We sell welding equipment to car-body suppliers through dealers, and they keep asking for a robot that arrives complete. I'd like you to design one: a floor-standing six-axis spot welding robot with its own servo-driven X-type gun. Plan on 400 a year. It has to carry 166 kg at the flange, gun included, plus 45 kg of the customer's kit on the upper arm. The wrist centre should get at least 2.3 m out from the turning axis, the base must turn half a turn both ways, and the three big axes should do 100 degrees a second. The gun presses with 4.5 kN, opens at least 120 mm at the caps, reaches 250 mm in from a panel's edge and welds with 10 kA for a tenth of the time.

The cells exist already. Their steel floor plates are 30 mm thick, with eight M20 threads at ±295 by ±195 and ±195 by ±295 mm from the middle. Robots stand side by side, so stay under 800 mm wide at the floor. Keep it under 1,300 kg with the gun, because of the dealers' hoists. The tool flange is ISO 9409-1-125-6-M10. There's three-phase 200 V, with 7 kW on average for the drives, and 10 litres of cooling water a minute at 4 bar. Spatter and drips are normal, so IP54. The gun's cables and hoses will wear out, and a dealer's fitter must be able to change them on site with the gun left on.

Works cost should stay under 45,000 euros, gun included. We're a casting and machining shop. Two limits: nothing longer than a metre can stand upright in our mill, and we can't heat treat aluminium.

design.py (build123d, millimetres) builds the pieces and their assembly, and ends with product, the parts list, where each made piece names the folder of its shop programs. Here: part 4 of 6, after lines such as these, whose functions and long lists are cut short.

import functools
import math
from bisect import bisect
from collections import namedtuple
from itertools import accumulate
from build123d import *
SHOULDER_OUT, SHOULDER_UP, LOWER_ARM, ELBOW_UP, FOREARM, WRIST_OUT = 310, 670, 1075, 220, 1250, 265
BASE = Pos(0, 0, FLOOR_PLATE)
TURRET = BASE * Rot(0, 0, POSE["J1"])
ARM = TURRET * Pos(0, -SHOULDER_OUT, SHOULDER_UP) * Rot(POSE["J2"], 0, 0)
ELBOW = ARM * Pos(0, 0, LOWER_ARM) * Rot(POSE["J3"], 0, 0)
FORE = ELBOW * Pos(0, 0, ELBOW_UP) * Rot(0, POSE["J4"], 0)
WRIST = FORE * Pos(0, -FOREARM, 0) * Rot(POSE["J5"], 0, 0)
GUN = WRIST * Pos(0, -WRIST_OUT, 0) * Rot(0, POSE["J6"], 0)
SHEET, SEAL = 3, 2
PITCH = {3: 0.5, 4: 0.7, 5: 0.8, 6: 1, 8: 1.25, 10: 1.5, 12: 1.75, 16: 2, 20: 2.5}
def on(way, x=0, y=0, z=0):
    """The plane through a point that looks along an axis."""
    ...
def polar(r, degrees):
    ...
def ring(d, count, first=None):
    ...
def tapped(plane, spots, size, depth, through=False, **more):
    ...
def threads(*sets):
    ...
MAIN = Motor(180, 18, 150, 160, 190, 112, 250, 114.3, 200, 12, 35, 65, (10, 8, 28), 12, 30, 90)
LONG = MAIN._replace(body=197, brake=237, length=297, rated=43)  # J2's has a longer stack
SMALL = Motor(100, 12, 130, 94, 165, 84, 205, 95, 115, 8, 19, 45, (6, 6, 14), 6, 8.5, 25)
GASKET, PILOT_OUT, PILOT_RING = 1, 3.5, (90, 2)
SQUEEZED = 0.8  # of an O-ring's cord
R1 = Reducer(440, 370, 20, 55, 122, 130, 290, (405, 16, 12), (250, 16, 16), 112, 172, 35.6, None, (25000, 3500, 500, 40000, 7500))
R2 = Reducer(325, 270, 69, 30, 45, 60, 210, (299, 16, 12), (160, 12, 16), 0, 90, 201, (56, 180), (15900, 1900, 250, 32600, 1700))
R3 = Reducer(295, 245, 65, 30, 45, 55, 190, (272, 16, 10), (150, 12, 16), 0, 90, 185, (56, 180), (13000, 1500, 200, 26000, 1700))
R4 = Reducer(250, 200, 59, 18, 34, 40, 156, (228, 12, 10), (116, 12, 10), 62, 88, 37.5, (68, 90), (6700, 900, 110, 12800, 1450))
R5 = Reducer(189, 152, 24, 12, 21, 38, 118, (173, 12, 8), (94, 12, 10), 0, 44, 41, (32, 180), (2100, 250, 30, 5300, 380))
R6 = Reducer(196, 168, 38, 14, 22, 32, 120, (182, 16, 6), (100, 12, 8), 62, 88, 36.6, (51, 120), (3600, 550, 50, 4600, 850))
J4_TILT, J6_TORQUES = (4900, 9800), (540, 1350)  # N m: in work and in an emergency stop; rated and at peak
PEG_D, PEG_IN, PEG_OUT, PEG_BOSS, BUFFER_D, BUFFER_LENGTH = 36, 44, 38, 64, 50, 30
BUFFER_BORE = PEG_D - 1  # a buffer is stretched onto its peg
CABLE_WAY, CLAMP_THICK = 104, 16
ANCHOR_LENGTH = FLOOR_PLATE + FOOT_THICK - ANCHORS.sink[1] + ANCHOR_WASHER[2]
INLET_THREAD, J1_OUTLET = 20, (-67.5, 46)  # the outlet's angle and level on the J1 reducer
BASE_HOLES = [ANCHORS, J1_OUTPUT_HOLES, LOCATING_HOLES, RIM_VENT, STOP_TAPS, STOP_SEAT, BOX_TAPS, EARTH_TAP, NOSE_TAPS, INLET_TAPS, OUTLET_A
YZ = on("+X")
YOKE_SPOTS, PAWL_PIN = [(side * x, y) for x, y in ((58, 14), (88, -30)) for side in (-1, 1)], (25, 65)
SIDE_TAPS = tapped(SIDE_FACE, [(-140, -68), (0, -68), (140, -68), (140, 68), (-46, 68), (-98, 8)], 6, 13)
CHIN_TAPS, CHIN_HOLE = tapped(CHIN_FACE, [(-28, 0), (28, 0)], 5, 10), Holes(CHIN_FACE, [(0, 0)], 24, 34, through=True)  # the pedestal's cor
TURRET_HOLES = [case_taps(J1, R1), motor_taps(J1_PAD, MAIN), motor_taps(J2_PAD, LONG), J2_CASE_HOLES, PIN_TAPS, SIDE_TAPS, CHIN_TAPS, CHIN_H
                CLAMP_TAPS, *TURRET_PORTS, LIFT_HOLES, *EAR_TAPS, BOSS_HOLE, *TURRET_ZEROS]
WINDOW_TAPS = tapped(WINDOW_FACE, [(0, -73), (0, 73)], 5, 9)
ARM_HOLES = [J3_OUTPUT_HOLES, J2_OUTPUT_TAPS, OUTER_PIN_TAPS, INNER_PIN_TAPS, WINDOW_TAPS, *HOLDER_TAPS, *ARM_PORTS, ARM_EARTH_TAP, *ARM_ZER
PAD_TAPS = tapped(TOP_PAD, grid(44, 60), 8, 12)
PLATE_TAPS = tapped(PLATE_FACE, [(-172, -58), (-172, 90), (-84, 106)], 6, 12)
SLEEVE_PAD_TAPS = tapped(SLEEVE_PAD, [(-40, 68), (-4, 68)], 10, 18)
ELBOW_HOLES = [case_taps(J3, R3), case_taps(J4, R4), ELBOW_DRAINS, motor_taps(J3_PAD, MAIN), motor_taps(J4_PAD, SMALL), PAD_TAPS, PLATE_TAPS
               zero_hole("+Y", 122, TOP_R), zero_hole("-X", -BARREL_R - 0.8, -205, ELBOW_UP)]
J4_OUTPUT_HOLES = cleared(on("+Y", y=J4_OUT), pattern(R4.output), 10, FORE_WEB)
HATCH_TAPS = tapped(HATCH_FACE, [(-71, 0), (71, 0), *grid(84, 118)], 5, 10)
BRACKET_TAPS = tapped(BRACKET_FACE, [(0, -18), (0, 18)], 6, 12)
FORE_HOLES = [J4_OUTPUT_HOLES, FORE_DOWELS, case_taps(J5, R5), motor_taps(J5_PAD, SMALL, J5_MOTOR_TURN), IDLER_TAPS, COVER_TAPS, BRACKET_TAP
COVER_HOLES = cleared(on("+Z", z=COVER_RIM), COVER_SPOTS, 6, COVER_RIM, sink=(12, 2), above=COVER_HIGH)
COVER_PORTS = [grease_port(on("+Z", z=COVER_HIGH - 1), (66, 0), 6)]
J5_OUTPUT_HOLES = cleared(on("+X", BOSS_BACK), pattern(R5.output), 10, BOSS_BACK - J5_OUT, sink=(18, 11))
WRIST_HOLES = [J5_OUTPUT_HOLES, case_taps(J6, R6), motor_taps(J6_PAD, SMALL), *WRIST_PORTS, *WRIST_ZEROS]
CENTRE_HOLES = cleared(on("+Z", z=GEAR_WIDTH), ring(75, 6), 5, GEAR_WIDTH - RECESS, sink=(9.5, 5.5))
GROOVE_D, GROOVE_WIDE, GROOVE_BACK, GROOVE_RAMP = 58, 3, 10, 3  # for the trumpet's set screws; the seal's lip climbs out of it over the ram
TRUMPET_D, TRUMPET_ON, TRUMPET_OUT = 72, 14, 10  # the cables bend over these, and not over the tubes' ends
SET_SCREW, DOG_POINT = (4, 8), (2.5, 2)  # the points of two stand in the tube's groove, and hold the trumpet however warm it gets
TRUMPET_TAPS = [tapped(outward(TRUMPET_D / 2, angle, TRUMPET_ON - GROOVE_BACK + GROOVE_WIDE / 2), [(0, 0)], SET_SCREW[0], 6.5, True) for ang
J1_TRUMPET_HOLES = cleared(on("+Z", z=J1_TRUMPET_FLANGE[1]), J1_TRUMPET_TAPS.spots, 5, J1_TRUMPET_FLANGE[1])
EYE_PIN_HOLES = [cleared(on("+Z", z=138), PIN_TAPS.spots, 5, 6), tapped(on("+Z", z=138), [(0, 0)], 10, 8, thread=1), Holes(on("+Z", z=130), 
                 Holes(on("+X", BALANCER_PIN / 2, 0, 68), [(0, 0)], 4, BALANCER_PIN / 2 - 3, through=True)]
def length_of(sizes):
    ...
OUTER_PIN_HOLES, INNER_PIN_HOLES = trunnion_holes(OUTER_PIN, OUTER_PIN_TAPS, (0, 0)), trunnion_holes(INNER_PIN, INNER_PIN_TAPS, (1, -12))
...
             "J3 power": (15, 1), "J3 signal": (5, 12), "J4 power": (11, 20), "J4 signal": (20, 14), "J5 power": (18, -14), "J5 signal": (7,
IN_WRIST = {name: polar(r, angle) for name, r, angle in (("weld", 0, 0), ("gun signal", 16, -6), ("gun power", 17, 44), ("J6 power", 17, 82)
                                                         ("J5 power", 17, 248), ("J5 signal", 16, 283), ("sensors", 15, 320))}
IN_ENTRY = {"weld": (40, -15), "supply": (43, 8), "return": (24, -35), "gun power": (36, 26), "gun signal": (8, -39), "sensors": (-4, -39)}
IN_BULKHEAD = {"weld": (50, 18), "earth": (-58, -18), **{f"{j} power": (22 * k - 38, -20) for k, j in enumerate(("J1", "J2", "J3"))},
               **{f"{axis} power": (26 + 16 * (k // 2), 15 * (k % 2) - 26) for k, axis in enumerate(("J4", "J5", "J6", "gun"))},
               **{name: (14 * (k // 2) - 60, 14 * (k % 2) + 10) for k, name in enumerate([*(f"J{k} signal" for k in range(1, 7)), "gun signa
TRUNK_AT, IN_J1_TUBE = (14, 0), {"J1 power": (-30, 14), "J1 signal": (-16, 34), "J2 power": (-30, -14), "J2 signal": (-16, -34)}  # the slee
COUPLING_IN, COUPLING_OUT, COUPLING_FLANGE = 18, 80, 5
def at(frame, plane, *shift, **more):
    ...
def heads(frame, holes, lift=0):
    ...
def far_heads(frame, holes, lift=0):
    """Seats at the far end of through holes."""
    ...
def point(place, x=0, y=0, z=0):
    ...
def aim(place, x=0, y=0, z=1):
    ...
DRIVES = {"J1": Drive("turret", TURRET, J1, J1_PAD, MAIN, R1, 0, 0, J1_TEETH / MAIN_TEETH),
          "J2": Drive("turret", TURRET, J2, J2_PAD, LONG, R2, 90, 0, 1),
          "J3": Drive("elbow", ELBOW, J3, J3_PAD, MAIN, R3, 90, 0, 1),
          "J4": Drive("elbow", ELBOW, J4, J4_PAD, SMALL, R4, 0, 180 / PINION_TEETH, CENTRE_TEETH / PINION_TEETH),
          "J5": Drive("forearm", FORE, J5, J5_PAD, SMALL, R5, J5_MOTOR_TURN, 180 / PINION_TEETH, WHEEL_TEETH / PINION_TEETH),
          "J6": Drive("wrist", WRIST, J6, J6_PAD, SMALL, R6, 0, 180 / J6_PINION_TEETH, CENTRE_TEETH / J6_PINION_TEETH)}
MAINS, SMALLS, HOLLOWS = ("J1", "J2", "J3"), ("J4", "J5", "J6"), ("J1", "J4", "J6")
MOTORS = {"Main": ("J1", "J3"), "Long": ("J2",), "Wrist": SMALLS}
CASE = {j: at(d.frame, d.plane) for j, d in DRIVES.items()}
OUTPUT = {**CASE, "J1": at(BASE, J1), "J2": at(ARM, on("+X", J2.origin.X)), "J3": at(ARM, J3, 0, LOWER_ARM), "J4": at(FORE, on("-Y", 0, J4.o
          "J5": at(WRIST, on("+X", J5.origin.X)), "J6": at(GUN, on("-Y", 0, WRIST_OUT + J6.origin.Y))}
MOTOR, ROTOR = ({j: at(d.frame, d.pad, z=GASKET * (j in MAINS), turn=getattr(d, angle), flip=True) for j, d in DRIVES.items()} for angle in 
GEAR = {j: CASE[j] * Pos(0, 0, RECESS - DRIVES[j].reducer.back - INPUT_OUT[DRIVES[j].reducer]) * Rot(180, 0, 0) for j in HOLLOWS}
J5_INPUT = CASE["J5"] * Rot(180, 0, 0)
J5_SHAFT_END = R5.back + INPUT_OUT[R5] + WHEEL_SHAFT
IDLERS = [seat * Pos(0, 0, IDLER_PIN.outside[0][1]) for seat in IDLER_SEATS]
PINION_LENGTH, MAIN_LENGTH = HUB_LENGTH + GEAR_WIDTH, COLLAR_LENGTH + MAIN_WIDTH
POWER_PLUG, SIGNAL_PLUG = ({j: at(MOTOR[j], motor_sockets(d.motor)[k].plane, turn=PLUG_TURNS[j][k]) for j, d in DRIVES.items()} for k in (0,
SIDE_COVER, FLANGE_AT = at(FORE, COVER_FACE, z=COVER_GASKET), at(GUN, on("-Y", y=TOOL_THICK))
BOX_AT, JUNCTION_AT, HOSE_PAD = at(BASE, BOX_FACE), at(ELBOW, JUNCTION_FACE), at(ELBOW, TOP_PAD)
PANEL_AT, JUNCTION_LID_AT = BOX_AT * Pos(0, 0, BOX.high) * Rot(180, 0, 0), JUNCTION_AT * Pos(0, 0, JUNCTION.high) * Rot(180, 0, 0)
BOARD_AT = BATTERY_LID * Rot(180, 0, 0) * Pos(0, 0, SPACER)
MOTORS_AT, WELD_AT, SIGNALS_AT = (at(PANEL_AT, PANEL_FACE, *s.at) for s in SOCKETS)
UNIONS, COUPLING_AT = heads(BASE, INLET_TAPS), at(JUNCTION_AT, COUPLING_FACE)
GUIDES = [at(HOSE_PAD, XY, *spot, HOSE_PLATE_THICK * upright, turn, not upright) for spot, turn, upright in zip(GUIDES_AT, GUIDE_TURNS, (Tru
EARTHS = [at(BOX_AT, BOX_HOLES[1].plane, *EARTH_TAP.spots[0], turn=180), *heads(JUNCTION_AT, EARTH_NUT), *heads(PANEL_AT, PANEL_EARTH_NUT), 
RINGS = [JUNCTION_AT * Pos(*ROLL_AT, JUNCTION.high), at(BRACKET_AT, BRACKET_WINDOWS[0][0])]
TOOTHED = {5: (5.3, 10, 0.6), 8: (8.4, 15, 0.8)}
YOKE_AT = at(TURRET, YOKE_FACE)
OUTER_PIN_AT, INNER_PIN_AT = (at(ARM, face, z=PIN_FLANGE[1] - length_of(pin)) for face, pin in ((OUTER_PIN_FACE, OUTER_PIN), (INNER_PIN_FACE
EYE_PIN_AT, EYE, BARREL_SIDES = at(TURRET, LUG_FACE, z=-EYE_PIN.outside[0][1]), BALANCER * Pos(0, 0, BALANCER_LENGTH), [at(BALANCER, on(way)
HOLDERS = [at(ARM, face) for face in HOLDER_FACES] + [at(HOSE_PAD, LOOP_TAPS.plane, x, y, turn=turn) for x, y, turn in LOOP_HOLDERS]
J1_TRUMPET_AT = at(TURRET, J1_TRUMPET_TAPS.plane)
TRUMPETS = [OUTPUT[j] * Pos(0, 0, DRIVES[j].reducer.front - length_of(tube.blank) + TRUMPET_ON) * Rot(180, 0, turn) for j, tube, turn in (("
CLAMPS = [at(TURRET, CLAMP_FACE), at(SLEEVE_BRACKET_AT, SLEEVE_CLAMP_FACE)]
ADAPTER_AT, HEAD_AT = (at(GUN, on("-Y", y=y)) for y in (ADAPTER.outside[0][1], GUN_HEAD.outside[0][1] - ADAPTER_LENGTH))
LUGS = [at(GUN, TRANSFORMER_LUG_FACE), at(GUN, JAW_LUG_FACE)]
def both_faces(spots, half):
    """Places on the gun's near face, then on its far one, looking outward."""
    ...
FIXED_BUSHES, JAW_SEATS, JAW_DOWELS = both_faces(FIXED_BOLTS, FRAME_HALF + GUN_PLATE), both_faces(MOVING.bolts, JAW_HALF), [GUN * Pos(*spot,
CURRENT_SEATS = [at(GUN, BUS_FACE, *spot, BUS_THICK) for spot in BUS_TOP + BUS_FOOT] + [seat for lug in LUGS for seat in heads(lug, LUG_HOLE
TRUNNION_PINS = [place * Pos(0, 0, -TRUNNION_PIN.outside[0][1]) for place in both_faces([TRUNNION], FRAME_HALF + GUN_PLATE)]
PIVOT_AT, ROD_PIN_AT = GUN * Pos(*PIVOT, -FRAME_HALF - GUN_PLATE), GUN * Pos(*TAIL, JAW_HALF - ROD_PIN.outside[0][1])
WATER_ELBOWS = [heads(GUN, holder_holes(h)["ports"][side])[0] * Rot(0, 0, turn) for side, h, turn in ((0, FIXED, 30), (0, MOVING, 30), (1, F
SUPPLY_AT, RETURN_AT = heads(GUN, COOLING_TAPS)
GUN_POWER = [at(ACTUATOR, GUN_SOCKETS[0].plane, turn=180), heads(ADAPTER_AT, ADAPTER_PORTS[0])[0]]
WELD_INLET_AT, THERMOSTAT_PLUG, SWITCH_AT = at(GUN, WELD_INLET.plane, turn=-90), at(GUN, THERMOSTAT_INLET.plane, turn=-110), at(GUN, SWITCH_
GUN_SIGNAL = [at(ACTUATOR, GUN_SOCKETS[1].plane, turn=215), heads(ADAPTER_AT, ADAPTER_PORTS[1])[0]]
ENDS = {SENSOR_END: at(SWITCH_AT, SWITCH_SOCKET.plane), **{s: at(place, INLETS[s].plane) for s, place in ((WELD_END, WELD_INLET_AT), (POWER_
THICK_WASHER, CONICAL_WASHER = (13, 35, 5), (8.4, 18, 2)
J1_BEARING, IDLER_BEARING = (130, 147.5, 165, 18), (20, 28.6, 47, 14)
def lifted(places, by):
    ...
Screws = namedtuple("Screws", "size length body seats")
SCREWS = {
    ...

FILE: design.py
    "J4 gear screw": Screws(5, 16, "J4 input", heads(GEAR["J4"], CENTRE_HOLES)),
    "J5 case screw": Screws(8, 25, "forearm", heads(CASE["J5"], case_holes(R5))),
    "J5 wheel screw": Screws(6, 16, "J5 input", [J5_INPUT * Pos(0, 0, J5_SHAFT_END + 5)]),
    "Idler screw": Screws(6, 40, "forearm", lifted(IDLERS, IDLER_BEARING[3] + 4)),
    "J5 output screw": Screws(10, 35, "wrist", heads(WRIST, J5_OUTPUT_HOLES)),
    "J6 case screw": Screws(6, 25, "wrist", heads(CASE["J6"], case_holes(R6))),
    "J6 gear screw": Screws(5, 16, "J6 input", heads(GEAR["J6"], CENTRE_HOLES)),
    "J6 output screw": Screws(8, 20, "gun", heads(FLANGE_AT, J6_OUTPUT_HOLES)),
    **{f"{j} motor screw": Screws(d.motor.screw, 35 if j in MAINS else 25, d.link, heads(MOTOR[j], motor_holes(d.motor))) for j, d in DRIVES.items()},
    **{f"{j} shaft screw": Screws(12, 30, f"{j} rotor", [ROTOR[j] * Pos(0, 0, MAIN_LENGTH + 6)]) for j in MAINS},
    **{f"{j} shaft screw": Screws(6, 16, f"{j} rotor", [ROTOR[j] * Pos(0, 0, PINION_LENGTH + 4)]) for j in SMALLS},
    "Turret cover screw": Screws(6, 16, "turret", heads(TURRET, SIDE_TAPS, SEAL + SHEET)),
    "Chin cover screw": Screws(5, 10, "turret", heads(TURRET, CHIN_TAPS, SHEET)),
    "Stop yoke screw": Screws(16, 50, "turret", heads(YOKE_AT, YOKE_HOLES)),
    "Harness clamp screw": Screws(8, 90, "turret", heads(CLAMPS[0], CLAMP_HOLES)),
    "J1 trumpet screw": Screws(5, 16, "turret", heads(J1_TRUMPET_AT, J1_TRUMPET_HOLES)),
    "Sleeve bracket screw": Screws(10, 20, "elbow", heads(ELBOW, SLEEVE_PAD_TAPS, SLEEVE_BRACKET.thick)),
    "Sleeve clamp screw": Screws(8, 90, "elbow", heads(CLAMPS[1], CLAMP_HOLES)),
    "Flow switch screw": Screws(4, 40, "gun", heads(SWITCH_AT, SWITCH_HOLES)),
    "Balancer pin screw": Screws(5, 16, "turret", heads(EYE_PIN_AT, EYE_PIN_HOLES[0])),
    "Outer trunnion screw": Screws(8, 25, "lower arm", heads(OUTER_PIN_AT, OUTER_PIN_HOLES[0])),
    "Inner trunnion screw": Screws(8, 20, "lower arm", heads(INNER_PIN_AT, INNER_PIN_HOLES[0])),
    "Arm earth screw": Screws(8, 12, "lower arm", lifted(EARTHS[3:], 1 + TOOTHED[8][2])),
    "Window screw": Screws(5, 10, "lower arm", heads(ARM, WINDOW_TAPS, SHEET)),
    "Hose holder screw": Screws(10, 20, "lower arm", lifted(HOLDERS[:2], 4)),
    "Loop holder screw": Screws(10, 12, "elbow", lifted(HOLDERS[2:], 4)),
    "Elbow plate screw": Screws(6, 12, "elbow", heads(ELBOW, PLATE_TAPS, SHEET)),
    "Junction box screw": Screws(8, 16, "elbow", heads(JUNCTION_AT, JUNCTION_HOLES[0])),
    "Coupling screw": Screws(5, 12, "elbow", heads(JUNCTION_AT, COUPLING_NUTS, COUPLING_FLANGE)),
    "Junction earth screw": Screws(5, 8, "elbow", lifted(EARTHS[1:2], 1 + TOOTHED[5][2])),
    "Junction lid screw": Screws(5, 10, "elbow", [seat for end in JUNCTION_ENDS for seat in heads(JUNCTION_AT, end)]),
    "Hose plate screw": Screws(8, 16, "elbow", heads(ELBOW, PAD_TAPS, HOSE_PLATE_THICK)),
    "Hose guide screw": Screws(6, 10, "elbow", [guide * Pos(*spot, SHEET) for guide in GUIDES for spot in GUIDE_SPOTS]),
    "Side cover screw": Screws(6, 16, "forearm", heads(SIDE_COVER, COVER_HOLES)),
    "Hatch screw": Screws(5, 10, "forearm", heads(FORE, HATCH_TAPS, SHEET)),
    "Bracket screw": Screws(6, 12, "forearm", heads(FORE, BRACKET_TAPS, SHEET)),
    "Adapter screw": Screws(10, 40, "gun", heads(ADAPTER_AT, ADAPTER_BOLTS)),
    "Head screw": Screws(10, 25, "gun", heads(HEAD_AT, HEAD_BOLTS)),
    "Frame screw": Screws(8, 25, "gun", heads(HEAD_AT, FRAME_BOLTS)),
    "Transformer screw": Screws(8, 25, "gun", both_faces(TRANSFORMER_BOLTS, FRAME_HALF + GUN_PLATE)),
    "Fixed holder bolt": Screws(12, 60, "gun", lifted(FIXED_BUSHES, BUSH_FLANGE[1] + THICK_WASHER[2])),
    "Jaw bolt": Screws(12, 45, "jaw", lifted(JAW_SEATS, THICK_WASHER[2])),
    "Fixed clamp screw": Screws(6, 45, "gun", heads(GUN, holder_holes(FIXED)["clamp"][0])),
    "Jaw clamp screw": Screws(6, 45, "jaw", heads(GUN, holder_holes(MOVING)["clamp"][0])),
    "Bus bar screw": Screws(8, 30, "gun", lifted(CURRENT_SEATS[:4], CONICAL_WASHER[2])),
    "Fixed lug screw": Screws(8, 40, "gun", lifted(CURRENT_SEATS[4:6], CONICAL_WASHER[2])),
    "Jaw lug screw": Screws(8, 40, "jaw", lifted(CURRENT_SEATS[6:], CONICAL_WASHER[2])),
    "Pivot pin screw": Screws(5, 16, "gun", heads(PIVOT_AT, PIVOT_PIN_HOLES)),
    "Trunnion pin screw": Screws(5, 16, "gun", [seat for pin in TRUNNION_PINS for seat in heads(pin, TRUNNION_PIN_HOLES)]),
    "Rod pin screw": Screws(6, 16, "jaw", heads(ROD_PIN_AT, ROD_PIN_TAP, 4)),
    "Guard screw": Screws(5, 12, "gun", [at(GUN, GUARD_FACE, *spot, SHEET) for spot in GUARD_SPOTS]),
}
FORE_SCREWS = far_heads(FORE, J4_OUTPUT_HOLES)
TRUMPET_SCREWS = [[at(place, tap.plane, z=GROOVE_D / 2 + SET_SCREW[1] - TRUMPET_D / 2) for tap in TRUMPET_TAPS] for place in TRUMPETS]

# Clinch nuts, by their job: size, body, the sheet that they are pressed into, and their seats
Nuts = namedtuple("Nuts", "size body sheet seats")
NUTS = {job: Nuts(size, body, sheet, [seat for h in sets for seat in far_heads(frame, h)]) for job, size, body, sheet, frame, sets in (
    ("Box nut", 5, "base", "Connector box-1", BOX_AT, [LID_NUTS]), ("Panel nut", 5, "base", "Connector panel-1", PANEL_AT, [*PANEL_NUTS, PANEL_EARTH_NUT]), ("Socket nut", 4, "base", "Connector panel-1", PANEL_AT, [SOCKET_NUTS]),
    ("Junction nut", 5, "elbow", "Junction box-1", JUNCTION_AT, [COUPLING_NUTS, EARTH_NUT]), ("Junction lid nut", 5, "elbow", "Junction lid-1", JUNCTION_LID_AT, JUNCTION_LID_NUTS))}


def nuts(job):
    return [seat * make_clinch_nut(NUTS[job].size) for seat in NUTS[job].seats]


def screws(job):
    return [seat * make_screw(*SCREWS[job][:2]) for seat in SCREWS[job].seats]


def motor_bearings(j):
    m = DRIVES[j].motor
    return [MOTOR[j] * Pos(0, 0, z) * make_ring(*motor_bearing(m)) for z in (-4 - m.flange, -m.body)]


def main_bearings(j):
    r = DRIVES[j].reducer
    race, wide, _, starts = reducer_rings(r)
    return [CASE[j] * Pos(0, 0, z) * make_ring(r.out_d, race, wide) for z in starts]


def lip_seal(j):
    r = DRIVES[j].reducer
    race, wide, seal, starts = reducer_rings(r)
    return CASE[j] * Pos(0, 0, starts[1] + wide) * make_ring(r.out_d - 1, race, seal)


def case_ring(j):
    return CASE[j] * Pos(0, 0, -10) * make_o_ring(*o_ring(DRIVES[j].reducer))


def tube_ring(j):
    bore, cord = TUBE_RINGS[DRIVES[j].reducer]
    return cable_tube(j) * Pos(0, 0, TUBES[DRIVES[j].reducer].blank.outside[0][1] + SQUEEZED * cord / 2) * make_o_ring(bore, cord)


def cable_tube(j):
    return OUTPUT[j] * Pos(0, 0, DRIVES[j].reducer.front) * Rot(180, 0, 0)


def face_ring(j):
    r = DRIVES[j].reducer
    return at(OUTPUT[j], face_ring_seat(r), z=SQUEEZED * FACE_RINGS[r][1] / 2) * make_o_ring(*FACE_RINGS[r])


# ---------------------------------------------------------------- cables and hoses
FRAMES = {"base": BASE, "turret": TURRET, "lower arm": ARM, "elbow": ELBOW, "forearm": FORE, "wrist": WRIST, "gun": GUN, "jaw": GUN, "actuator": GUN}
UP, AHEAD = (0, 0, 1), (0, -1, 0)


def via(body, *spots, frame=None):
    """Points of a way on one body: (x, y, z), or (x, y, z, heading)."""
    frame = frame or FRAMES[body]
    return [(body, Vector(point(frame, *s[:3])), Vector(aim(frame, *s[3])) if s[3:] else None) for s in spots]


def plug_end(body, place, thread, leaving=False):
    high, reach = elbow_outlet(thread)
    return via(body, (reach, 0, high, (1 if leaving else -1, 0, 0)), frame=place)


def headed(way):
    """A point without a heading takes the mean of its two chords."""
    chords = [(b[1] - a[1]).normalized() for a, b in zip(way, way[1:])]
    return [(body, spot, heading or (chords[max(k - 1, 0)] + chords[min(k, len(chords) - 1)]).normalized()) for k, (body, spot, heading) in enumerate(way)]


def carried(way, side, start=0):
    """Planes across a way. side is their x at point start, and is carried both ways without twist."""
    way = headed(way)
    sides = {start: (Vector(side) - way[start][2] * way[start][2].dot(Vector(side))).normalized()}
    for k in [*range(start + 1, len(way)), *range(start - 1, -1, -1)]:
        near = k - 1 if k > start else k + 1
        a, b = way[near][2], way[k][2]
        sides[k] = sides[near] - (a + b) * (sides[near].dot(b) / (1 + a.dot(b)))
    return [(body, Plane(spot, x_dir=sides[k], z_dir=heading)) for k, (body, spot, heading) in enumerate(way)]


def beside(planes, u, v):
    """The way of one cable of a bundle."""
    return [(body, plane.from_local_coords((u, v)), plane.z_dir) for body, plane in planes]


def cable(d, *ways, finish="black rubber"):
    return {"d": d, "finish": finish, "through": [[body, list(spot), list(heading)] for body, spot, heading in headed(sum(ways, []))]}


IN, BACK, EARTH_WIRE = (0, 0, -1), (0, 1, 0), "#86a82c plastic"


def in_box(*spots):
    return via("elbow", *spots, frame=JUNCTION_AT)


def tie(body, place, corners):
    """A strap round corners in a place's XY."""
    spots = [Vector(*c) for c in corners]
    return cable(5, via(body, *((*spots[k % len(spots)], tuple(spots[(k + 1) % len(spots)] - spots[k - 1])) for k in range(len(spots) + 1)), frame=place), finish="black cord")


# Where each line starts in the base: at its contacts, across and down from the middle of its socket, or in its union
CONTACTS = {"weld": (WELD_AT, 0, 0), "earth": (MOTORS_AT, -48, 8), **{f"J{k + 1} power": (MOTORS_AT, 19 * k - 34, 0) for k in range(3)},
            **{f"{axis} power": (MOTORS_AT, 22 + 14 * (k // 2), 14 * (k % 2) - 7) for k, axis in enumerate((*SMALLS, "gun"))},
            **{name: (SIGNALS_AT, 14 * (k // 2) - 14, 14 * (k % 2) - 7) for k, name in enumerate([*(f"{axis} signal" for axis in (*DRIVES, "gun")), "sensors"])}}


def contact(socket, u, v, heading=IN):
    return via("base", (u, v, -SOCKET_BACK, heading), frame=socket)


def start(name):
    if name not in CONTACTS:
        return via("base", (0, 0, HOSE_IN - UNION_IN, IN), (0, 0, -UNION_IN, IN), frame=UNIONS[name == "supply"])
    return contact(*CONTACTS[name]) + via("base", *((*IN_BULKHEAD[name], z, IN) for z in (SHEET + 3, -20)), frame=BOX_AT)


MAST = via("base", (0, 190, 55, AHEAD), (0, 85, 55, AHEAD), (0, 0, 140, UP)) + via("turret", (0, 0, 425, UP))
# The sleeve is gripped on the turret, twice on the lower arm, and on the elbow. Its loops over J2 and J3, 890 and 805 long, stay on the arm's outer side, and never bend tighter than 100.
J2_LOOP = via("turret", (394, 10, 440, (0.4, -0.8, 0.3)), (420, -130, 460, (0, -1, 0.1)), (396, -256, 530, (-0.2, -0.6, 0.8))) + via("lower arm", (370, 20, 10, (-0.16, 0, 1)), (348, 60, 140, (-0.14, 0.42, 1)))
J3_LOOP = via("lower arm", (364, 50, 780, (0.4, -0.25, 0.9)), (430, -4, 910, (0.4, -0.45, 0.8)), (476, -96, 1054, (0, -0.6, 0.8)), (434, -186, 1172, (-0.6, -0.5, 0.65)))
SLEEVE = (via("turret", (0, -28, CLAMP_HIGH / 2, BACK), (0, 15, CLAMP_HIGH / 2, BACK), frame=CLAMPS[0]) + J2_LOOP
          + via("lower arm", (0, 0, HOLDER_HIGH, BACK), frame=HOLDERS[0]) + via("lower arm", (331, 82, 450)) + via("lower arm", (0, 0, HOLDER_HIGH, BACK), frame=HOLDERS[1]) + J3_LOOP
          + via("elbow", (0, -15, CLAMP_HIGH / 2, BACK), (0, 15, CLAMP_HIGH / 2, BACK), frame=CLAMPS[1]) + via("elbow", (176, -44, 268, (-0.7, 0.7, 0.1)), (116, 24, 272, (-0.6, 0.8, -0.1))))
TRUNK = [(body, spot + TRUNK_AT, heading) for body, spot, heading in MAST] + via("turret", (86, 54, 515, (0.8, 0.6, 0)), (154, 104, 458, (0.3, 0.2, -0.93))) + SLEEVE
LOWER_HOLDER = len(TRUNK) - len(SLEEVE) + 2 + len(J2_LOOP)
TRUNK_WAY = carried(TRUNK, (-1, 0, 0), LOWER_HOLDER)


def to_the_turret(name):
    return start(name) + beside(carried(MAST, (1, 0, 0)), *IN_J1_TUBE[name])


def to_the_elbow(name):
    return start(name) + beside(TRUNK_WAY, *IN_SLEEVE[name])


def to_the_coupling(name):
    u, v = IN_SLEEVE[name]
    x, z = IN_ENTRY[name]
    entry = via("elbow", (x, z, 4, IN), (x, z, -4, IN), (x - 38, z - 34, -54, (-0.75, -0.65, 0)), frame=ENTRY_GROMMET)
    return to_the_elbow(name) + entry[:2 + (name == "weld")] + via("elbow", (-v, u - IN_SLEEVE["weld"][0], -COUPLING_IN, UP), frame=COUPLING_AT)


# The gun's own bundle is the part that wears, and is changed whole, with the gun left on: its plugs and hoses are pulled at the gun, the split clamp is taken out, and it is drawn back toward its coupling.
# It loops over the elbow, and runs through the box, the J4 tube, the forearm's ring and the J6 tube.
# Nothing grips it from the far hose guide to the gun's adapter. It is laid straight at the axes' zeros: a full turn of J4 or J6 twists these 2.1 m by 170 degrees a metre, both together by 340,
# and the bow behind the box pays out what twist and J5's bend take
BUNDLE_R, OVER_SCREWS = 25, SHEET + 5

LOOP = (via("elbow", (0, 0, COUPLING_OUT, UP), frame=COUPLING_AT) + via("elbow", (-246, 212, 232, UP), (-196, 180, 376), (-100, 100, 466))
        + via("elbow", (-110, 0, OVER_SCREWS + BUNDLE_R + 2, (-1, 0, -0.05)), (-220, 0, OVER_SCREWS + BUNDLE_R, (-1, 0, 0)), frame=GUIDES[0])
        + via("elbow", (0, 0, HOLDER_HIGH, AHEAD), frame=HOLDERS[2]) + via("elbow", (0, 0, HOLDER_HIGH, AHEAD), frame=HOLDERS[3]) + via("elbow", (120, -290, 408, (0, 1, -0.35)), (116, -160, 362))
        + via("elbow", *((along, 0, OVER_SCREWS + BUNDLE_R, (1, 0, 0)) for along in (-GUIDE.length / 2, 120)), frame=GUIDES[1]) + via("elbow", (22, 420, 288, (-0.4, 0, -1)))
        + in_box((*ROLL_AT, JUNCTION.high + 30, IN)))
ROLL = in_box((*ROLL_AT, SHEET / 2, IN)) + via("elbow", (0, -60, ELBOW_UP, AHEAD)) + via("forearm", (0, -300, 0, AHEAD), (0, -640, 6)) + via("forearm", (0, 0, -12, UP), (0, 0, 4, UP), frame=RINGS[1])
BEND = via("forearm", (0, -1090, 40), (0, -1180, 24)) + via("wrist", (0, -80, 0, AHEAD)) + via("gun", (0, 2, 0, AHEAD), (0, CLAMP_THICK - ADAPTER_LENGTH + 4, 0, AHEAD), (0, 4 - ADAPTER_LENGTH, 0, AHEAD))
GUN_WAY = carried(LOOP + ROLL + BEND, (1, 0, 0), len(LOOP))
ROLL_WAY = GUN_WAY[len(LOOP):len(LOOP + ROLL)]
ENTRY_GROMMET, GUN_CLAMP = ROLL_WAY[0][1].location, GUN_WAY[-2][1].location
STRAP = [(GUIDE.width / 2 + 3, 0), (GUIDE.width / 2 + 3, GUIDE.high), (0, OVER_SCREWS + 2 * BUNDLE_R + 3), (-GUIDE.width / 2 - 3, GUIDE.high), (-GUIDE.width / 2 - 3, 0), (0, -4)]


def to_the_gun(name, end=None):
    return beside(GUN_WAY, *IN_WRIST[name])[:end]


def under_the_bundle(name, y):
    """From the sleeve's end to the motors' side of the elbow."""
    return to_the_elbow(name) + via("elbow", (0, y, ELBOW_UP - 45, (-1, 0, 0)))


def to_the_wrist(name, end=None):
    u, v = IN_WRIST[name]
    return to_the_elbow(name) + via("elbow", (u + 50, 62, ELBOW_UP + 16 + 1.6 * v, (-0.8, 0, -0.6)), (u, 0, ELBOW_UP + 1.8 * v, AHEAD)) + beside(ROLL_WAY, *IN_WRIST[name])[1:end]


def straight_end(s, *ahead):
    return via("gun", *((0, 0, s.length + run, IN) for run in (*ahead, 0)), frame=ENDS[s])


def switch_port(end):
    """The caps' water goes in at end 1, and out at end -1."""
    return via("gun", *((0, end * y, SWITCH_WAY, AHEAD) for y in (SWITCH_HALF, SWITCH_HALF - HOSE_IN)[::end]), frame=SWITCH_AT)


def earth_lug(k, size, leaving=True):
    d, _, end = lug_barrel(size)
    return via(("base", "elbow", "base", "lower arm")[k], (end, 0, d / 2 + 0.2, (1 if leaving else -1, 0, 0)), frame=EARTHS[k])


def hose_end(body, place, outlet, leaving=False):
    """The hose lies in its fitting's socket."""
    _, high, angle = outlet
    return via(body, *((*polar(r, angle), high, (*polar(1 if leaving else -1, angle), 0)) for r in (FITTING_REACH, FITTING_REACH - HOSE_IN)[::-1 if leaving else 1]), frame=place)


def water(k, leaving=False):
    return hose_end("jaw" if k % 2 else "gun", WATER_ELBOWS[k], ELBOW_FITTING.outlets[0], leaving)


POWER_END = {j: plug_end(d.link, POWER_PLUG[j], power_thread(d.motor)) for j, d in DRIVES.items()}
SIGNAL_END = {j: plug_end(d.link, SIGNAL_PLUG[j], SIGNAL_THREAD) for j, d in DRIVES.items()}

# The controller and the weld inverter stand in cabinets of their own, with the breakers and fuses of every line, and end at the three sockets of the base.
# Rails: motors 3 x 200 V from seven servo drives (J1 and J3 34 A, J2 49 A, all three 100 A at peak; J4 to J6 13 A, 40 A; gun 9 A, 27 A); brakes 24 V, 1.2 A each, from the controller's
# brake outputs; encoders 5 V, 0.15 A each, and 3.6 V from the fused battery board while the controller is off; welding 500 V, 1 kHz, pulses of 240 A at 10 % duty (76 A rms).
# Motor socket: each motor has a cable of its own, unbroken to its plug: U, V, W and earth (10 mm2 for J1 to J3, 1.5 mm2 for the others) and the brake's pair.
# Weld socket: two cores of 25 mm2 and earth, through the gun coupling to the transformer; its 10 V side closes through shunt, jaw, caps, work, fixed arm and bus bar.
# Signal socket: each encoder has a screened cable of its own with 5 V, battery and a serial pair; the sensor line has a pair for the transformer's thermostat
# and one for the caps' flow switch, and either stops the weld inverter.
# All lines that pass J1 or J4 are torsion cables and hoses for 360 degrees a metre. J6's two pass through J5's axis, so that their way is equally long at every bend.
# Earth: the base with its box, the connector panel, the junction box and the lower arm each have a screw and a wire of their own (the arm's runs in the sleeve); the other links are earthed
# through their motors' frames, the gun through the transformer's. The 10 V side is earthed through the transformer's resistor, and the inverter's residual-current relay watches it.
# Paint and anodising are masked off wherever current or earth crosses a joint; the weld current crosses tin on nickel, under conical washers.
# The stop buttons, gate switch and light curtain work on the controller's safety relays, which cut drives and weld power together; the brakes close without current.
# Water, 10 litres a minute at 4 bar, parts at the transformer's inlet: 6 cool transformer and rectifier, 4 the moving cap and then the fixed one. The gun's 12 kW warm it by 17 K.
# Hoses and couplings lose 0.9 bar, the caps' branch 2.7, and the transformer with its orifice 2.6. The gun's flow switch opens under 3 litres a minute; the one in the cell's water unit watches the total.
CABLES = [
    cable(POWER_D, to_the_turret("J1 power"), via("turret", (-6, 40, 510), (64, 92, 540)), POWER_END["J1"]),
    cable(SIGNAL_D, to_the_turret("J1 signal"), via("turret", (10, 62, 570), (50, 125, 628)), SIGNAL_END["J1"]),
    cable(POWER_D, to_the_turret("J2 power"), via("turret", (-100, -26, 520), (-250, -66, 556)), POWER_END["J2"]),
    cable(SIGNAL_D, to_the_turret("J2 signal"), via("turret", (-34, -38, 478), (-110, -56, 514), (-312, -110, 550), (-369, -195, 596)), SIGNAL_END["J2"]),
    cable(EARTH_D, start("earth"), beside(TRUNK_WAY[:LOWER_HOLDER + 1], *IN_SLEEVE["earth"]), earth_lug(3, 8, False), finish=EARTH_WIRE),
    cable(4, via("base", (-44, 0, 8, (-1, 0, 0)), frame=BOARD_AT), via("base", (120, 380, 112), (0, 400, 100)), contact(SIGNALS_AT, 38, 0, UP)),
    cable(SLEEVE_D, SLEEVE, finish="#e6e4e8 fabric"),
    cable(EARTH_D, earth_lug(0, 8), via("base", (-150, 384, 102, BACK), (-122, 408, 112, (1, 0, 0.2)), (-76, 406, 132, (1, 0, 0.2))), contact(MOTORS_AT, -48, -8, UP), finish=EARTH_WIRE),
    cable(EARTH_D, contact(MOTORS_AT, 48, 8), via("base", (72, 408, 100, (0.7, 0, -0.7))), contact(WELD_AT, 24, 0, UP), finish=EARTH_WIRE),
    cable(4, earth_lug(2, 5), via("base", (-120, 430, 122), (-70, 414, 130, (1, 0, 0))), contact(MOTORS_AT, -49, 0, UP), finish=EARTH_WIRE),
    cable(4, earth_lug(1, 5), in_box((40, 62, 10, AHEAD), (10, 40, 20, (-1, 0, 0.2))), via("elbow", (26, 0, -COUPLING_IN, UP), frame=COUPLING_AT), finish=EARTH_WIRE),
    *(cable(d, to_the_coupling(name), finish="black plastic" if d == SUPPLY_D else "black rubber") for name, d in GUN_LINES.items()),
    cable(WELD_D, to_the_gun("weld"), via("gun", (72, -112, -10, (1, 0, -0.35)), (152, -166, -76, (0.3, -1, -0.2))), straight_end(WELD_END)),
    cable(SUPPLY_D, to_the_gun("supply"), via("gun", (54, -100, -28, (1, -0.4, -0.4)), (98, -150, -100), (78, -228, -110), (66, -271, -62, UP)), hose_end("gun", SUPPLY_AT, SUPPLY_FITTING.outlets[0]), finish="black plastic"),
    cable(SUPPLY_D, to_the_gun("return"), via("gun", (2, -74, -18, (0.25, -1, 0)), (58, -114, -34, (1, -0.3, -0.4)), (118, -136, -104), (108, -210, -114), (96, -255, -64, UP)), hose_end("gun", RETURN_AT, RETURN_FITTING.outlets[0]), finish="black plastic"),
    cable(SENSOR_D, to_the_gun("sensors"), via("gun", (20, -76, 5, (0.5, -1, -0.1)), (60, -90, -10, (1, -0.3, -0.4)), (76, -150, -76), (94, -270, -128), (96, -330, -138, AHEAD)), straight_end(SENSOR_END)),
    cable(SENSOR_D, plug_end("gun", THERMOSTAT_PLUG, SIGNAL_THREAD, True), via("gun", (0, 0, 0, IN), frame=at(SWITCH_AT, SWITCH_GLAND))),
    cable(JUMPER_D, hose_end("gun", SUPPLY_AT, SUPPLY_FITTING.outlets[1], True), via("gun", (-40, -262, 26), (-116, -300, 40)), via("jaw", (-128, -392, 12), (-128, -460, 14), (-146, -520, 34)), water(1), finish="white plastic"),
    cable(JUMPER_D, water(3, True), via("jaw", (-160, -528, -40), (-106, -500, -26, (1, 0, 0))), water(2), finish="black plastic"),
    cable(JUMPER_D, water(0, True), via("gun", (52, -562, 40), (82, -526, 12), (90, -470, -36)), switch_port(1), finish="white plastic"),
    cable(JUMPER_D, switch_port(-1), via("gun", (96, -284, -55, (0, 1, 0.9))), hose_end("gun", RETURN_AT, RETURN_FITTING.outlets[1]), finish="white plastic"),
    cable(POWER_D, under_the_bundle("J3 power", 104), via("elbow", (-62, 110, 172, (-1, 0.1, -0.15)), (-127, 124, 106, (0, 0.2, -1))), POWER_END["J3"]),
    cable(SIGNAL_D, under_the_bundle("J3 signal", 88), via("elbow", (-120, 88, 174), (-205, 86, 110)), SIGNAL_END["J3"]),
    cable(WRIST_POWER_D, under_the_bundle("J4 power", 76), via("elbow", (-84, 78, 196), (-118, 74, 240)), POWER_END["J4"]),
    cable(SIGNAL_D, under_the_bundle("J4 signal", 120), via("elbow", (-78, 140, 206)), SIGNAL_END["J4"]),
    cable(WRIST_POWER_D, to_the_wrist("J5 power", -2), via("forearm", (-12, -760, -12), (-70, -872, -6, (0, -1, -0.1))), POWER_END["J5"]),
    cable(SIGNAL_D, to_the_wrist("J5 signal", -2), via("forearm", (14, -800, -6), (22, -884, -14, (0, -1, -0.2))), SIGNAL_END["J5"]),
    cable(WRIST_POWER_D, to_the_wrist("J6 power"), via("forearm", (6, -1100, 62), (34, -1190, 4)), via("wrist", (38, 0, 0, (0.1, 0, 1)), (50, 20, 54, (0.25, 0.15, 1))), POWER_END["J6"]),
    cable(SIGNAL_D, to_the_wrist("J6 signal"), via("forearm", (-6, -1100, 64), (24, -1180, 44)), via("wrist", (29, 0, 0, (0, -0.5, 0.85)), (22, 8, 46, (0, 0.7, 0.7))), SIGNAL_END["J6"]),
    cable(WRIST_POWER_D, to_the_gun("gun power", -2), straight_end(POWER_LEAD_END, 7)),
    cable(SIGNAL_D, to_the_gun("gun signal", -2), straight_end(SIGNAL_LEAD_END, 8)),
    cable(WRIST_POWER_D, plug_end("gun", GUN_POWER[1], POWER_THREAD, True), via("gun", (-60, -130, 92), (-44, -212, 92), (22, -284, 92)), via("actuator", (80, -230, 78), (66, -140, 56), (70, -84, 22)), plug_end("actuator", GUN_POWER[0], POWER_THREAD)),
    cable(SIGNAL_D, plug_end("gun", GUN_SIGNAL[1], SIGNAL_THREAD, True), via("gun", (-10, -96, 100), (-44, -170, 100), (-6, -262, 100), (52, -268, 96)), via("actuator", (92, -190, 76), (104, -106, 56), (160, -76, 46)),
          plug_end("actuator", GUN_SIGNAL[0], SIGNAL_THREAD)),
    *(cable(ROPE_D, via("gun", (*spot, LUG_THICK - 14, UP), (*spot, LUG_THICK + 6, UP), frame=LUGS[0]), via("gun", (*polar(spot[0], 135), -spot[1]), frame=GUN * Pos(*SHUNT_BOW)),
            via("jaw", (spot[0], -spot[1], LUG_THICK + 6, (0, 0, -1)), (spot[0], -spot[1], LUG_THICK - 14, (0, 0, -1)), frame=LUGS[1]), finish="copper") for spot in ROPE_SPOTS),
    *(tie("lower arm", TRUNK_WAY[k - len(SLEEVE)][1].location, ring(SLEEVE_D, 6)) for k in (5, 6, 8, 10, 11, 12)),
    *(tie("elbow", GUN_WAY[k][1].location, ring(2 * BUNDLE_R + 3, 6)) for k in (1, 2, 3, 8, 9, 12)),
    *(tie("elbow", at(GUIDES[1], YZ, z=along), STRAP) for along in (-40, 90)),
]


# ---------------------------------------------------------------- pieces
IVORY, BLACK, GREY, NICKEL, TINNED = "#e6e4d6 paint", "#1c1c1e paint", "#aaa8b4 anodised aluminium", "#aaa8b4 nickel-plated aluminium", "#c8c4bc tin-plated copper"
IRON, CAST_ALUMINIUM, SHEET_STEEL, GEAR_STEEL, ALLOY, PLATE_ALUMINIUM = "ductile iron", "aluminium A356", "mild steel S235", "case-hardening steel 16MnCr5", "alloy steel 42CrMo4", "aluminium 6061-T6"
MADE = {  # material, finish and tapped holes
    "Base": (IRON, IVORY, *BASE_HOLES), "Turret": (IRON, IVORY, *TURRET_HOLES), "Lower arm": (IRON, IVORY, *ARM_HOLES), "Elbow housing": (IRON, IVORY, *ELBOW_HOLES),
    "Forearm": (CAST_ALUMINIUM, IVORY, *FORE_HOLES), "Side cover": (CAST_ALUMINIUM, IVORY, *COVER_PORTS), "Wrist housing": (IRON, IVORY, *WRIST_HOLES), "Tool flange": (ALLOY, IVORY, TOOL_TAPS, TOOL_PORT),
    **{name: (GEAR_STEEL, "steel") for name in ("Input gear", "Wrist pinion", "J6 pinion", "J5 wheel", "Idler", "Centre gear", "J1 centre gear")},
    **{name: ("steel C45", "blackened steel") for name in ("Gear collar", "Holding plate", "End plate", "Idler pin")},
    **{name: ("steel C45", "blackened steel") for name in ("J1 cable tube", "J4 cable tube", "Wrist cable tube")}, "Cable trumpet": ("acetal (POM)", "black plastic", *TRUMPET_TAPS),
    "Outer trunnion": (ALLOY, "blackened steel", *OUTER_PIN_HOLES), "Inner trunnion": (ALLOY, "blackened steel", *INNER_PIN_HOLES), "Balancer pin": (GEAR_STEEL, "blackened steel", *EYE_PIN_HOLES),
    "Motor gasket": ("card", "#30302e plastic"), "Side cover gasket": ("card", "#30302e plastic"), "Turret gasket": ("rubber NBR", "black rubber"),
    "Turret cover": (SHEET_STEEL, IVORY), "Window cover": (SHEET_STEEL, BLACK), "Elbow plate": (SHEET_STEEL, BLACK), "Chin cover": (SHEET_STEEL, BLACK), "Hatch cover": (SHEET_STEEL, IVORY),
    "Connector box": (SHEET_STEEL, IVORY), "Connector panel": (SHEET_STEEL, IVORY), "Battery lid": (SHEET_STEEL, BLACK, LID_SPACER_TAPS), "Battery board": ("FR4", "green"),
    "Junction box": (SHEET_STEEL, BLACK), "Junction lid": (SHEET_STEEL, BLACK), "Hose plate": (SHEET_STEEL, BLACK, GUIDE_TAPS, LOOP_TAPS), "Hose guide": (SHEET_STEEL, BLACK),
    "Stop block": (ALLOY, BLACK, BAR_TAPS), "Stop bar": (SHEET_STEEL, BLACK), "Stop yoke": (SHEET_STEEL, BLACK), "Stop pawl": (SHEET_STEEL, BLACK), "Stop peg": (ALLOY, "blackened steel"),
    "Gun adapter": (PLATE_ALUMINIUM, IVORY, *ADAPTER_HOLES), "Gun head": (PLATE_ALUMINIUM, GREY), "Side plate": (PLATE_ALUMINIUM, GREY, *SIDE_PLATE_HOLES, *SIDE_PLATE_EDGE_HOLES),
    "Jaw link": (PLATE_ALUMINIUM, "#66646e anodised aluminium"), "Near lever": (PLATE_ALUMINIUM, GREY), "Gun guard": (SHEET_STEEL, BLACK),
    "Fixed holder": (PLATE_ALUMINIUM, NICKEL, *sum(holder_holes(FIXED).values(), []), CLIP_TAPS), "Moving holder": (PLATE_ALUMINIUM, NICKEL, *sum(holder_holes(MOVING).values(), [])),
    **{name: ("phenolic laminate", "#d8d4c4 plastic") for name in ("Fixed insulator", "Insulating bush", "Pivot bush", "Eye bush")},
    "Pivot pin": (ALLOY, "zinc steel", PULLER_TAP), "Trunnion pin": (ALLOY, "zinc steel"), "Rod pin": (ALLOY, "zinc steel", ROD_PIN_TAP),
    "Electrode arm": ("copper", "#a8645a copper", ARM_PLUG_TAP), "Shank": ("copper", "#a8645a copper"), "Bus bar": ("copper", TINNED), "Shunt lug": ("copper", TINNED),
    "Far lever": (PLATE_ALUMINIUM, GREY), "Cable bracket": (SHEET_STEEL, BLACK),
    "Water head": ("brass C360", "brass"), "Feed tube": ("copper", "copper"), "Jet tube": ("copper", "copper"),
    "J1 trumpet": ("acetal (POM)", "black plastic"), "Sleeve bracket": (SHEET_STEEL, BLACK, SLEEVE_CLAMP_TAPS),
}


def bought(name, finish="steel", grams=None, *taps, stub=None, **more):
    """stub: diameter, pitch and length of an outside thread that points to -z."""
    listed = threads(*taps) + ([{"male": True, "d": stub[0], "pitch": stub[1], "from": [0, 0, 0], "to": [0, 0, -stub[2]]}] if stub else [])
    return {"bought": name, "finish": finish, **({"grams": grams} if grams else {}), **({"threads": listed} if listed else {}), **more}


def motor_pieces(name, m, label, grams):
    parts = (("frame", BLACK, motor_sockets(m)[0]), ("stator", "copper"), ("bearing", "steel"), ("rotor", "steel", shaft_tap(m)), ("brake", BLACK), ("encoder", BLACK, motor_sockets(m)[1]))
    return {f"{name} {part}": bought(label, finish, g, *taps) for (part, finish, *taps), g in zip(parts, grams)}


def reducer_pieces(j):
    r = DRIVES[j].reducer
    rating = {R4: ", long case, tilting moment {} N m and {} at most".format(*J4_TILT), R6: ", {} N m and {} at peak".format(*J6_TORQUES)}.get(r, "")
    label = f"{'hollow ' * bool(r.bore)}cycloidal reducer, ratio {r.ratio}, case {r.flange_d}{rating}"
    input_taps = [input_holes(r)] if r.bore else [shaft_tap(SMALL, J5_SHAFT_END)] * (r is R5)
    parts = (("case", "#3a3a3c steel" if j in MAINS else IVORY, case_holes(r), *[J1_PORT] * (r is R1)), ("bearing", "steel"), ("seal", "black rubber"), ("output", "steel", output_holes(r)), ("input", "steel", *input_taps))
    return {**{f"{j} reducer {part}": bought(label, finish, g, *taps) | ({"material": "rubber NBR"} if part == "seal" else {}) for (part, finish, *taps), g in zip(parts, r.grams)},
            f"{j} O-ring": bought("ORING {:g}x{}".format(*o_ring(r)), "black rubber", material="rubber NBR")}


ACTUATOR_NAME, BALANCER_NAME = "servo gun actuator 200 V 1.5 kW with ball screw, brake and encoder, 16 kN, stroke 100", "nitrogen gas spring, 38 kN rising to 56 kN, hollow rod 70, stroke 160"
MOTOR_NAME = "AC servo motor 200 V {} kW with shaft seal, thermal protector, 24 V brake and absolute encoder"
POWER_PLUG_NAME, SIGNAL_PLUG_NAME = "angled power connector M20, keyed, 630 V, 20 A and 60 A for 3 s", "angled signal connector M16, keyed, {} pins"
PIECES = {
    **{name: {"folder": name.lower().replace(" ", "_"), "material": material, "finish": finish, **({"threads": threads(*taps)} if threads(*taps) else {})} for name, (material, finish, *taps) in MADE.items()},
    **{job: {"bought": f"ISO4762 M{s.size}x{s.length}", "finish": "blackened steel"} for job, s in SCREWS.items()},
    **{job: {"bought": f"CLINCH M{n.size}", "finish": "zinc steel"} for job, n in NUTS.items()},
    **motor_pieces("Main motor", MAIN, MOTOR_NAME.format(5.5), (6500, 8000, 450, 5000, 3000, 600)),
    **motor_pieces("Long motor", LONG, MOTOR_NAME.format(7.9), (7800, 11500, 450, 6500, 3000, 600)),
    **motor_pieces("Wrist motor", SMALL, MOTOR_NAME.format(2.5), (1900, 2900, 100, 1600, 1100, 300)),
    **{name: piece for j in DRIVES for name, piece in reducer_pieces(j).items()},
    "Main key": bought("parallel key DIN 6885 A 10x8x28"), "Wrist key": bought("parallel key DIN 6885 A 6x6x14"), "Wheel key": bought("parallel key DIN 6885 B 6x6x16"), "Idler circlip": bought("circlip DIN 472 47x1.75", "blackened steel"),
    **{name: bought("ORING {}x{}".format(*size), "black rubber", material="rubber " + kind) for name, size, kind in
       (("Pilot O-ring", PILOT_RING, "NBR"), ("J1 tube O-ring", TUBE_RINGS[R1], "NBR"), ("Wrist tube O-ring", TUBE_RINGS[R4], "NBR"), ("Arm O-ring", ARM_RING, "EPDM"),
        ("J2 face O-ring", FACE_RINGS[R2], "NBR"), ("Face O-ring", FACE_RINGS[R3], "NBR"))},
    "Weld inlet": bought("angled weld power inlet M32, 690 V, 150 A", "#e4e4e4 plastic", 300, INLETS[WELD_END], stub=(WELD_THREAD, 1.5, 8)),
    "Power feed-through": bought("angled power feed-through M20, keyed, 630 V, 20 A and 60 A for 3 s", "chrome", 140, INLETS[POWER_LEAD_END], stub=(POWER_THREAD, 1.5, 8)),
    "Signal feed-through": bought("angled signal feed-through M16, keyed, 12 pins", "chrome", 70, INLETS[SIGNAL_LEAD_END], stub=(SIGNAL_THREAD, 1.5, 8)),
    **{name: bought(f"straight {kind}, keyed", finish, grams, stub=(s.thread, 1, PLUG_STUB)) for name, s, kind, finish, grams in (
        ("Weld plug", WELD_END, "weld power connector, 690 V, 150 A", "#e4e4e4 plastic", 160), ("Power lead plug", POWER_LEAD_END, "power connector, 630 V, 16 A and 48 A for 3 s", "chrome", 25),
        ("Signal lead plug", SIGNAL_LEAD_END, "signal connector M12, 12 pins", "chrome", 15), ("Sensor plug", SENSOR_END, "signal connector M12, 4 pins", BLACK, 15))},
    "Flow switch": bought("flow switch for water, opens under 3 l/min, 24 V, proof against weld fields, push-in for hose 10, with a lead for a second contact", "black plastic", 150, SWITCH_SOCKET),
    "Orifice": bought("screw-in orifice M12x1.5, bore 3, brass", "brass", stub=(SUPPLY_FITTING.thread, SUPPLY_FITTING.pitch, length_of(ORIFICE)), material="brass"),
    **{name: bought("ring lug M8 for 16 mm2, tinned copper", "zinc steel", material="copper") for name in ("Base earth lug", "Arm earth lug")}, "Earth lug": bought("ring lug M5 for 4 mm2, tinned copper", "zinc steel", material="copper"),
    **{name: bought("toothed lock washer DIN 6798 A 8.4", "zinc steel") for name in ("Base earth washer", "Arm earth washer")}, "Earth washer": bought("toothed lock washer DIN 6798 A 5.3", "zinc steel"),
    "Main power plug": bought("angled power connector M25, keyed, 630 V, 50 A and 150 A for 3 s", BLACK, 220, stub=(MAIN_THREAD, 1.5, 8)),
    **{name: bought(POWER_PLUG_NAME, finish, 140, stub=(POWER_THREAD, 1.5, 8)) for name, finish in (("Power plug", BLACK), ("Gun power plug", "chrome"))},
    **{name: bought(SIGNAL_PLUG_NAME.format(pins), finish, 70, stub=(SIGNAL_THREAD, 1.5, 8)) for name, pins, finish in (("Signal plug", 12, BLACK), ("Gun signal plug", 12, "chrome"), ("Thermostat plug", 3, BLACK))},
    "Water inlet": bought("push-in bulkhead union M20x1.5 for hose 14 at both ends, brass", "brass", 70, stub=(INLET_THREAD, 1.5, UNION_IN), material="brass"),
    **{name: bought(f"push-in {kind}, with sealing ring", "black plastic", grams, stub=(f.thread, f.pitch, FITTING_STUB)) for name, f, kind, grams in (
        ("Water elbow", ELBOW_FITTING, "banjo M10x1 for hose 10", 25), ("Supply fitting", SUPPLY_FITTING, "banjo tee M12x1.5 for hoses 14 and 10", 45), ("Return fitting", RETURN_FITTING, "double banjo M12x1.5 for hoses 14 and 10", 55))},
    "Anchor bolt": bought(f"ISO4762 M20x{ANCHOR_LENGTH}", "blackened steel"), "J4 output screw": bought(f"socket screw M10x{CAPTIVE_LENGTH} with captive washer, DIN 6900", "blackened steel", stub=(10, PITCH[10], CAPTIVE_LENGTH - CAPTIVE_WASHER[1])),
    "Anchor washer": {"bought": "ISO7089 M20", "finish": "blackened steel"},
    "Trumpet screw": bought("set screw with dog point ISO 4028 M{}x{}".format(*SET_SCREW), "blackened steel", stub=(SET_SCREW[0], PITCH[SET_SCREW[0]], SET_SCREW[1] - DOG_POINT[1])),
    "Motor socket": bought("heavy-duty connector 24 B, bulkhead housing with modules: 3 x 70 A, 6 x 40 A and 12 x 16 A at 690 V, 14 x 10 A, earth", "grey paint", 520),
    "Weld socket": bought("heavy-duty connector 10 B, bulkhead housing with module: 2 x 100 A at 1000 V, earth", "grey paint", 330),
    "Signal socket": bought("heavy-duty connector 16 B, bulkhead housing with insert: 72 x 10 A at 250 V, screened", "grey paint", 340),
    "Gun coupling": bought("keyed bulkhead multi-coupling: weld 2 x 135 A at 690 V and earth, 6 x 16 A, 12 signal pins, two drip-free water ways DN 10 behind their own wall", "black plastic", 900),
    "Board spacer": bought("hexagon spacer M3 x 8, male and female", "brass", 2, tapped(on("+Z", z=SPACER), [(0, 0)], 3, 6), stub=(3, 0.5, SHEET)),
    "J1 bearing inner": bought("ball bearing 6826 C3, 130 x 165 x 18", grams=420), "J1 bearing outer": bought("ball bearing 6826 C3, 130 x 165 x 18", grams=510),
    "Idler bearing inner": {"bought": "BEARING 6204"}, "Idler bearing outer": {"bought": "BEARING 6204"},
    "J1 tube seal": bought("shaft seal 110 x 130 x 12", "black rubber", 75, material="rubber NBR"), "Wrist tube seal": bought("shaft seal 60 x 75 x 8", "black rubber", 20, material="rubber NBR"),

    "Forearm dowel": {"bought": "ISO2338 8x20"}, "Tool dowel": {"bought": "ISO2338 10x20"},
    **{name: {"bought": "ISO2338 {}x{}".format(*size)} for name, size in (("Jaw dowel", JAW_DOWEL), ("Frame dowel", FRAME_DOWEL), ("Arm dowel", ARM_DOWEL), ("Pawl pin", PAWL_PIN))},
    "Gun washer": bought("thick washer DIN 6340 13 x 35 x 5", "blackened steel"), "Conical washer": bought("conical spring washer DIN 6796 8, drawn pressed flat", "zinc steel"),
    "Grease plug": bought("socket plug DIN 906 M10x1", "blackened steel", stub=(10, 1, 8)), "Arm plug": bought("socket plug DIN 906 M14x1.5, brass", "brass", stub=(14, 1.5, 8), material="brass"),
    "Blank plug": bought("socket plug DIN 906 M20x1.5", IVORY, stub=(POWER_THREAD, 1.5, 8)),
    "Grease nipple": bought("grease nipple DIN 71412 A M10x1", "zinc steel", stub=(10, 1, 5)),
    "Balancer barrel": bought(BALANCER_NAME, "#4a4a50 paint", 7700), "Balancer rod": bought(BALANCER_NAME, "chrome", 3400), "Balancer eye": bought(BALANCER_NAME, BLACK, 4900),
    "Trunnion bearing": bought("spherical roller bearing 22208, 40 x 80 x 23", grams=530), "Trunnion seal": bought("shaft seal 50 x 80 x 8", "black rubber", 35, material="rubber NBR"),
    "Eye bearing": bought("sealed full-complement roller bearing NNF 5010, 50 x 80 x 40, with grease groove", grams=720),
    "Buffer": bought(f"urethane buffer sleeve {BUFFER_BORE} x {BUFFER_D} x {BUFFER_LENGTH}, 90 Shore A", "black plastic", 35, material="TPU"), "Harness clamp": bought("harness clamp for sleeve 62, polyamide", "black plastic", 190),
    **{name: bought(f"split rubber {kind}", "black rubber", material="rubber NBR") for name, kind in
       (("Cable clamp", "cable clamp 107, a trunk and five cables"), ("Gun cable clamp", "cable clamp 55 with skirt, four lines"),
        ("Entry grommet", "grommet 112 x 100, six lines and a free way of 52"), ("Bulkhead grommet", "grommet 144 x 74, sealing on 17 cables"))},
    "Hose holder": bought("hinged ring clamp for sleeve 62, polyamide", "black plastic", 55), "Guide ring": bought("snap bushing 62 x 52, polyamide", "black plastic", 15),
    "Transformer": bought("mid-frequency welding transformer 75 kVA with rectifier, thermostat and earthing resistor, water-cooled", "#e4e4e4 paint", 16000, *TRANSFORMER_TAPS, WELD_INLET, THERMOSTAT_INLET, COOLING_TAPS, SWITCH_TAPS),
    "Actuator housing": bought(ACTUATOR_NAME, "#2a2a2e paint", 4200, ACTUATOR_NIPPLE), "Gun motor": bought(ACTUATOR_NAME, BLACK, 4800, *GUN_SOCKETS), "Gun screw": bought(ACTUATOR_NAME, "steel", 1400), "Gun rod": bought(ACTUATOR_NAME, "chrome", 2000),
    "Rod bush": bought("sintered bronze bush 16 x 20 x 12", "bronze", material="sintered bronze"), "Electrode cap": bought("electrode cap ISO 5821 B0 16 x 20", "copper", material="copper"),
}

# The holes of dowels that stand in pairs are held to a close position, so that both go in
DOWEL_POSITION = 0.02
PAIRED_DOWELS = {"Gun head": [HEAD_DOWELS], "Side plate": SIDE_PLATE_EDGE_HOLES[1:2], "Moving holder": holder_holes(MOVING)["fitted"],
                 "Near lever": [LEVER_HOLES[1], NEAR_DOWEL], "Far lever": [LEVER_HOLES[1], FAR_DOWEL]}
TOLERANCES = {name: {"features": [{"at": point(h.plane.location, *spot, -h.depth / 2), "d": h.d, "size": "H7", "position": DOWEL_POSITION} for h in sets for spot in h.spots]}
              for name, sets in PAIRED_DOWELS.items()}


# ---------------------------------------------------------------- bodies and joints
def copies(name, first, last=None):
    return [f"{name}-{k}" for k in range(first, (last or first) + 1)]


def one(*names):
    return [f"{name}-1" for name in names]


def motor_copies(j, *parts):
    name, k = next((name, axes.index(j) + 1) for name, axes in MOTORS.items() if j in axes)
    return [copy for part in parts for copy in (copies(f"{name} {part}", 2 * k - 1, 2 * k) if "bearing" in part else copies(f"{name} {part}", k))]


STILL = ("motor frame", "motor stator", "motor bearing", "motor brake", "motor encoder")
NUMBER = {j: k + 1 for k, j in enumerate(DRIVES)}
PINIONS = {"J1": "Input gear-1", "J2": "Input gear-2", "J3": "Input gear-3", "J4": "Wrist pinion-1", "J5": "Wrist pinion-2", "J6": "J6 pinion-1"}
WHEELS = {"J1": "J1 centre gear-1", "J4": "Centre gear-1", "J5": "J5 wheel-1", "J6": "Centre gear-2"}


def case_copies(j):
    return one(f"{j} reducer case", f"{j} reducer seal") + copies(f"{j} reducer bearing", 1, 2)


def motor_seal(j):
    return f"Motor gasket-{NUMBER[j]}" if j in MAINS else f"Pilot O-ring-{NUMBER[j] - 3}"


def power_plug(j):
    return copies("Main power plug", NUMBER[j]) if j in MAINS else copies("Power plug", NUMBER[j] - 3)


def shaft_key(j):
    return copies("Main key", NUMBER[j]) if j in MAINS else copies("Wrist key", NUMBER[j] - 3)


def still_copies(j):
    return case_copies(j) + one(f"{j} O-ring") + motor_copies(j, *STILL) + power_plug(j) + copies("Signal plug", NUMBER[j]) + [motor_seal(j)]


def rotor_copies(j):
    ends = copies("Gear collar", NUMBER[j]) + copies("Holding plate", NUMBER[j]) if j in MAINS else copies("End plate", NUMBER[j] - 3)
    return motor_copies(j, "motor rotor") + shaft_key(j) + [PINIONS[j]] + ends + one(f"{j} reducer input") * (j not in WHEELS)


ELECTRODE = ("Electrode arm", "Arm O-ring", "Arm dowel", "Feed tube", "Water head", "Jet tube", "Arm plug", "Shank", "Electrode cap")
BODIES = {
    "base": one("Base", "J1 reducer output", "J1 cable tube", "J1 tube O-ring", "Cable clamp") + ["Buffer-3"],
    "turret": one("Turret", "J1 bearing outer", "J1 tube seal", "Turret gasket", "Turret cover", "Chin cover", "Stop yoke", "Pawl pin", "J1 trumpet", "Harness clamp", "Balancer pin") + ["Grease nipple-2"] + still_copies("J1") + still_copies("J2"),
    "stop pawl": one("Stop pawl"),
    "lower arm": one("Lower arm", "J2 reducer output", "J3 reducer output", "J2 face O-ring", "Face O-ring", "Outer trunnion", "Inner trunnion", "Grease nipple", "Window cover", "Arm earth lug", "Arm earth washer") + ["Grease nipple-3"]
    + [copy for name in ("Stop peg", "Buffer", "Hose holder") for copy in copies(name, 1, 2)],
    "elbow": one("Elbow housing", "Wrist tube seal", "Elbow plate", "Junction box", "Entry grommet", "Sleeve bracket", "Guide ring", "Gun coupling", "Earth lug", "Earth washer", "Junction lid", "Hose plate")
    + ["Harness clamp-2"] + copies("Hose guide", 1, 2) + copies("Hose holder", 3, 4) + still_copies("J3") + still_copies("J4"),
    "forearm": one("Forearm", "J4 reducer output", "J4 cable tube", "Wrist tube O-ring", "Cable trumpet", "Side cover", "Side cover gasket", "Hatch cover", "Cable bracket") + ["Guide ring-2", "Face O-ring-2"] + copies("Forearm dowel", 1, 2)
    + copies("Trumpet screw", 1, 2) + copies("J4 output screw", 1, len(FORE_SCREWS)) + copies("Idler pin", 1, 2) + copies("Idler bearing inner", 1, 2) + copies("End plate", 5, 6) + still_copies("J5"),
    "wrist": one("Wrist housing", "J5 reducer output") + ["Wrist tube seal-2", "Face O-ring-3"] + still_copies("J6"),
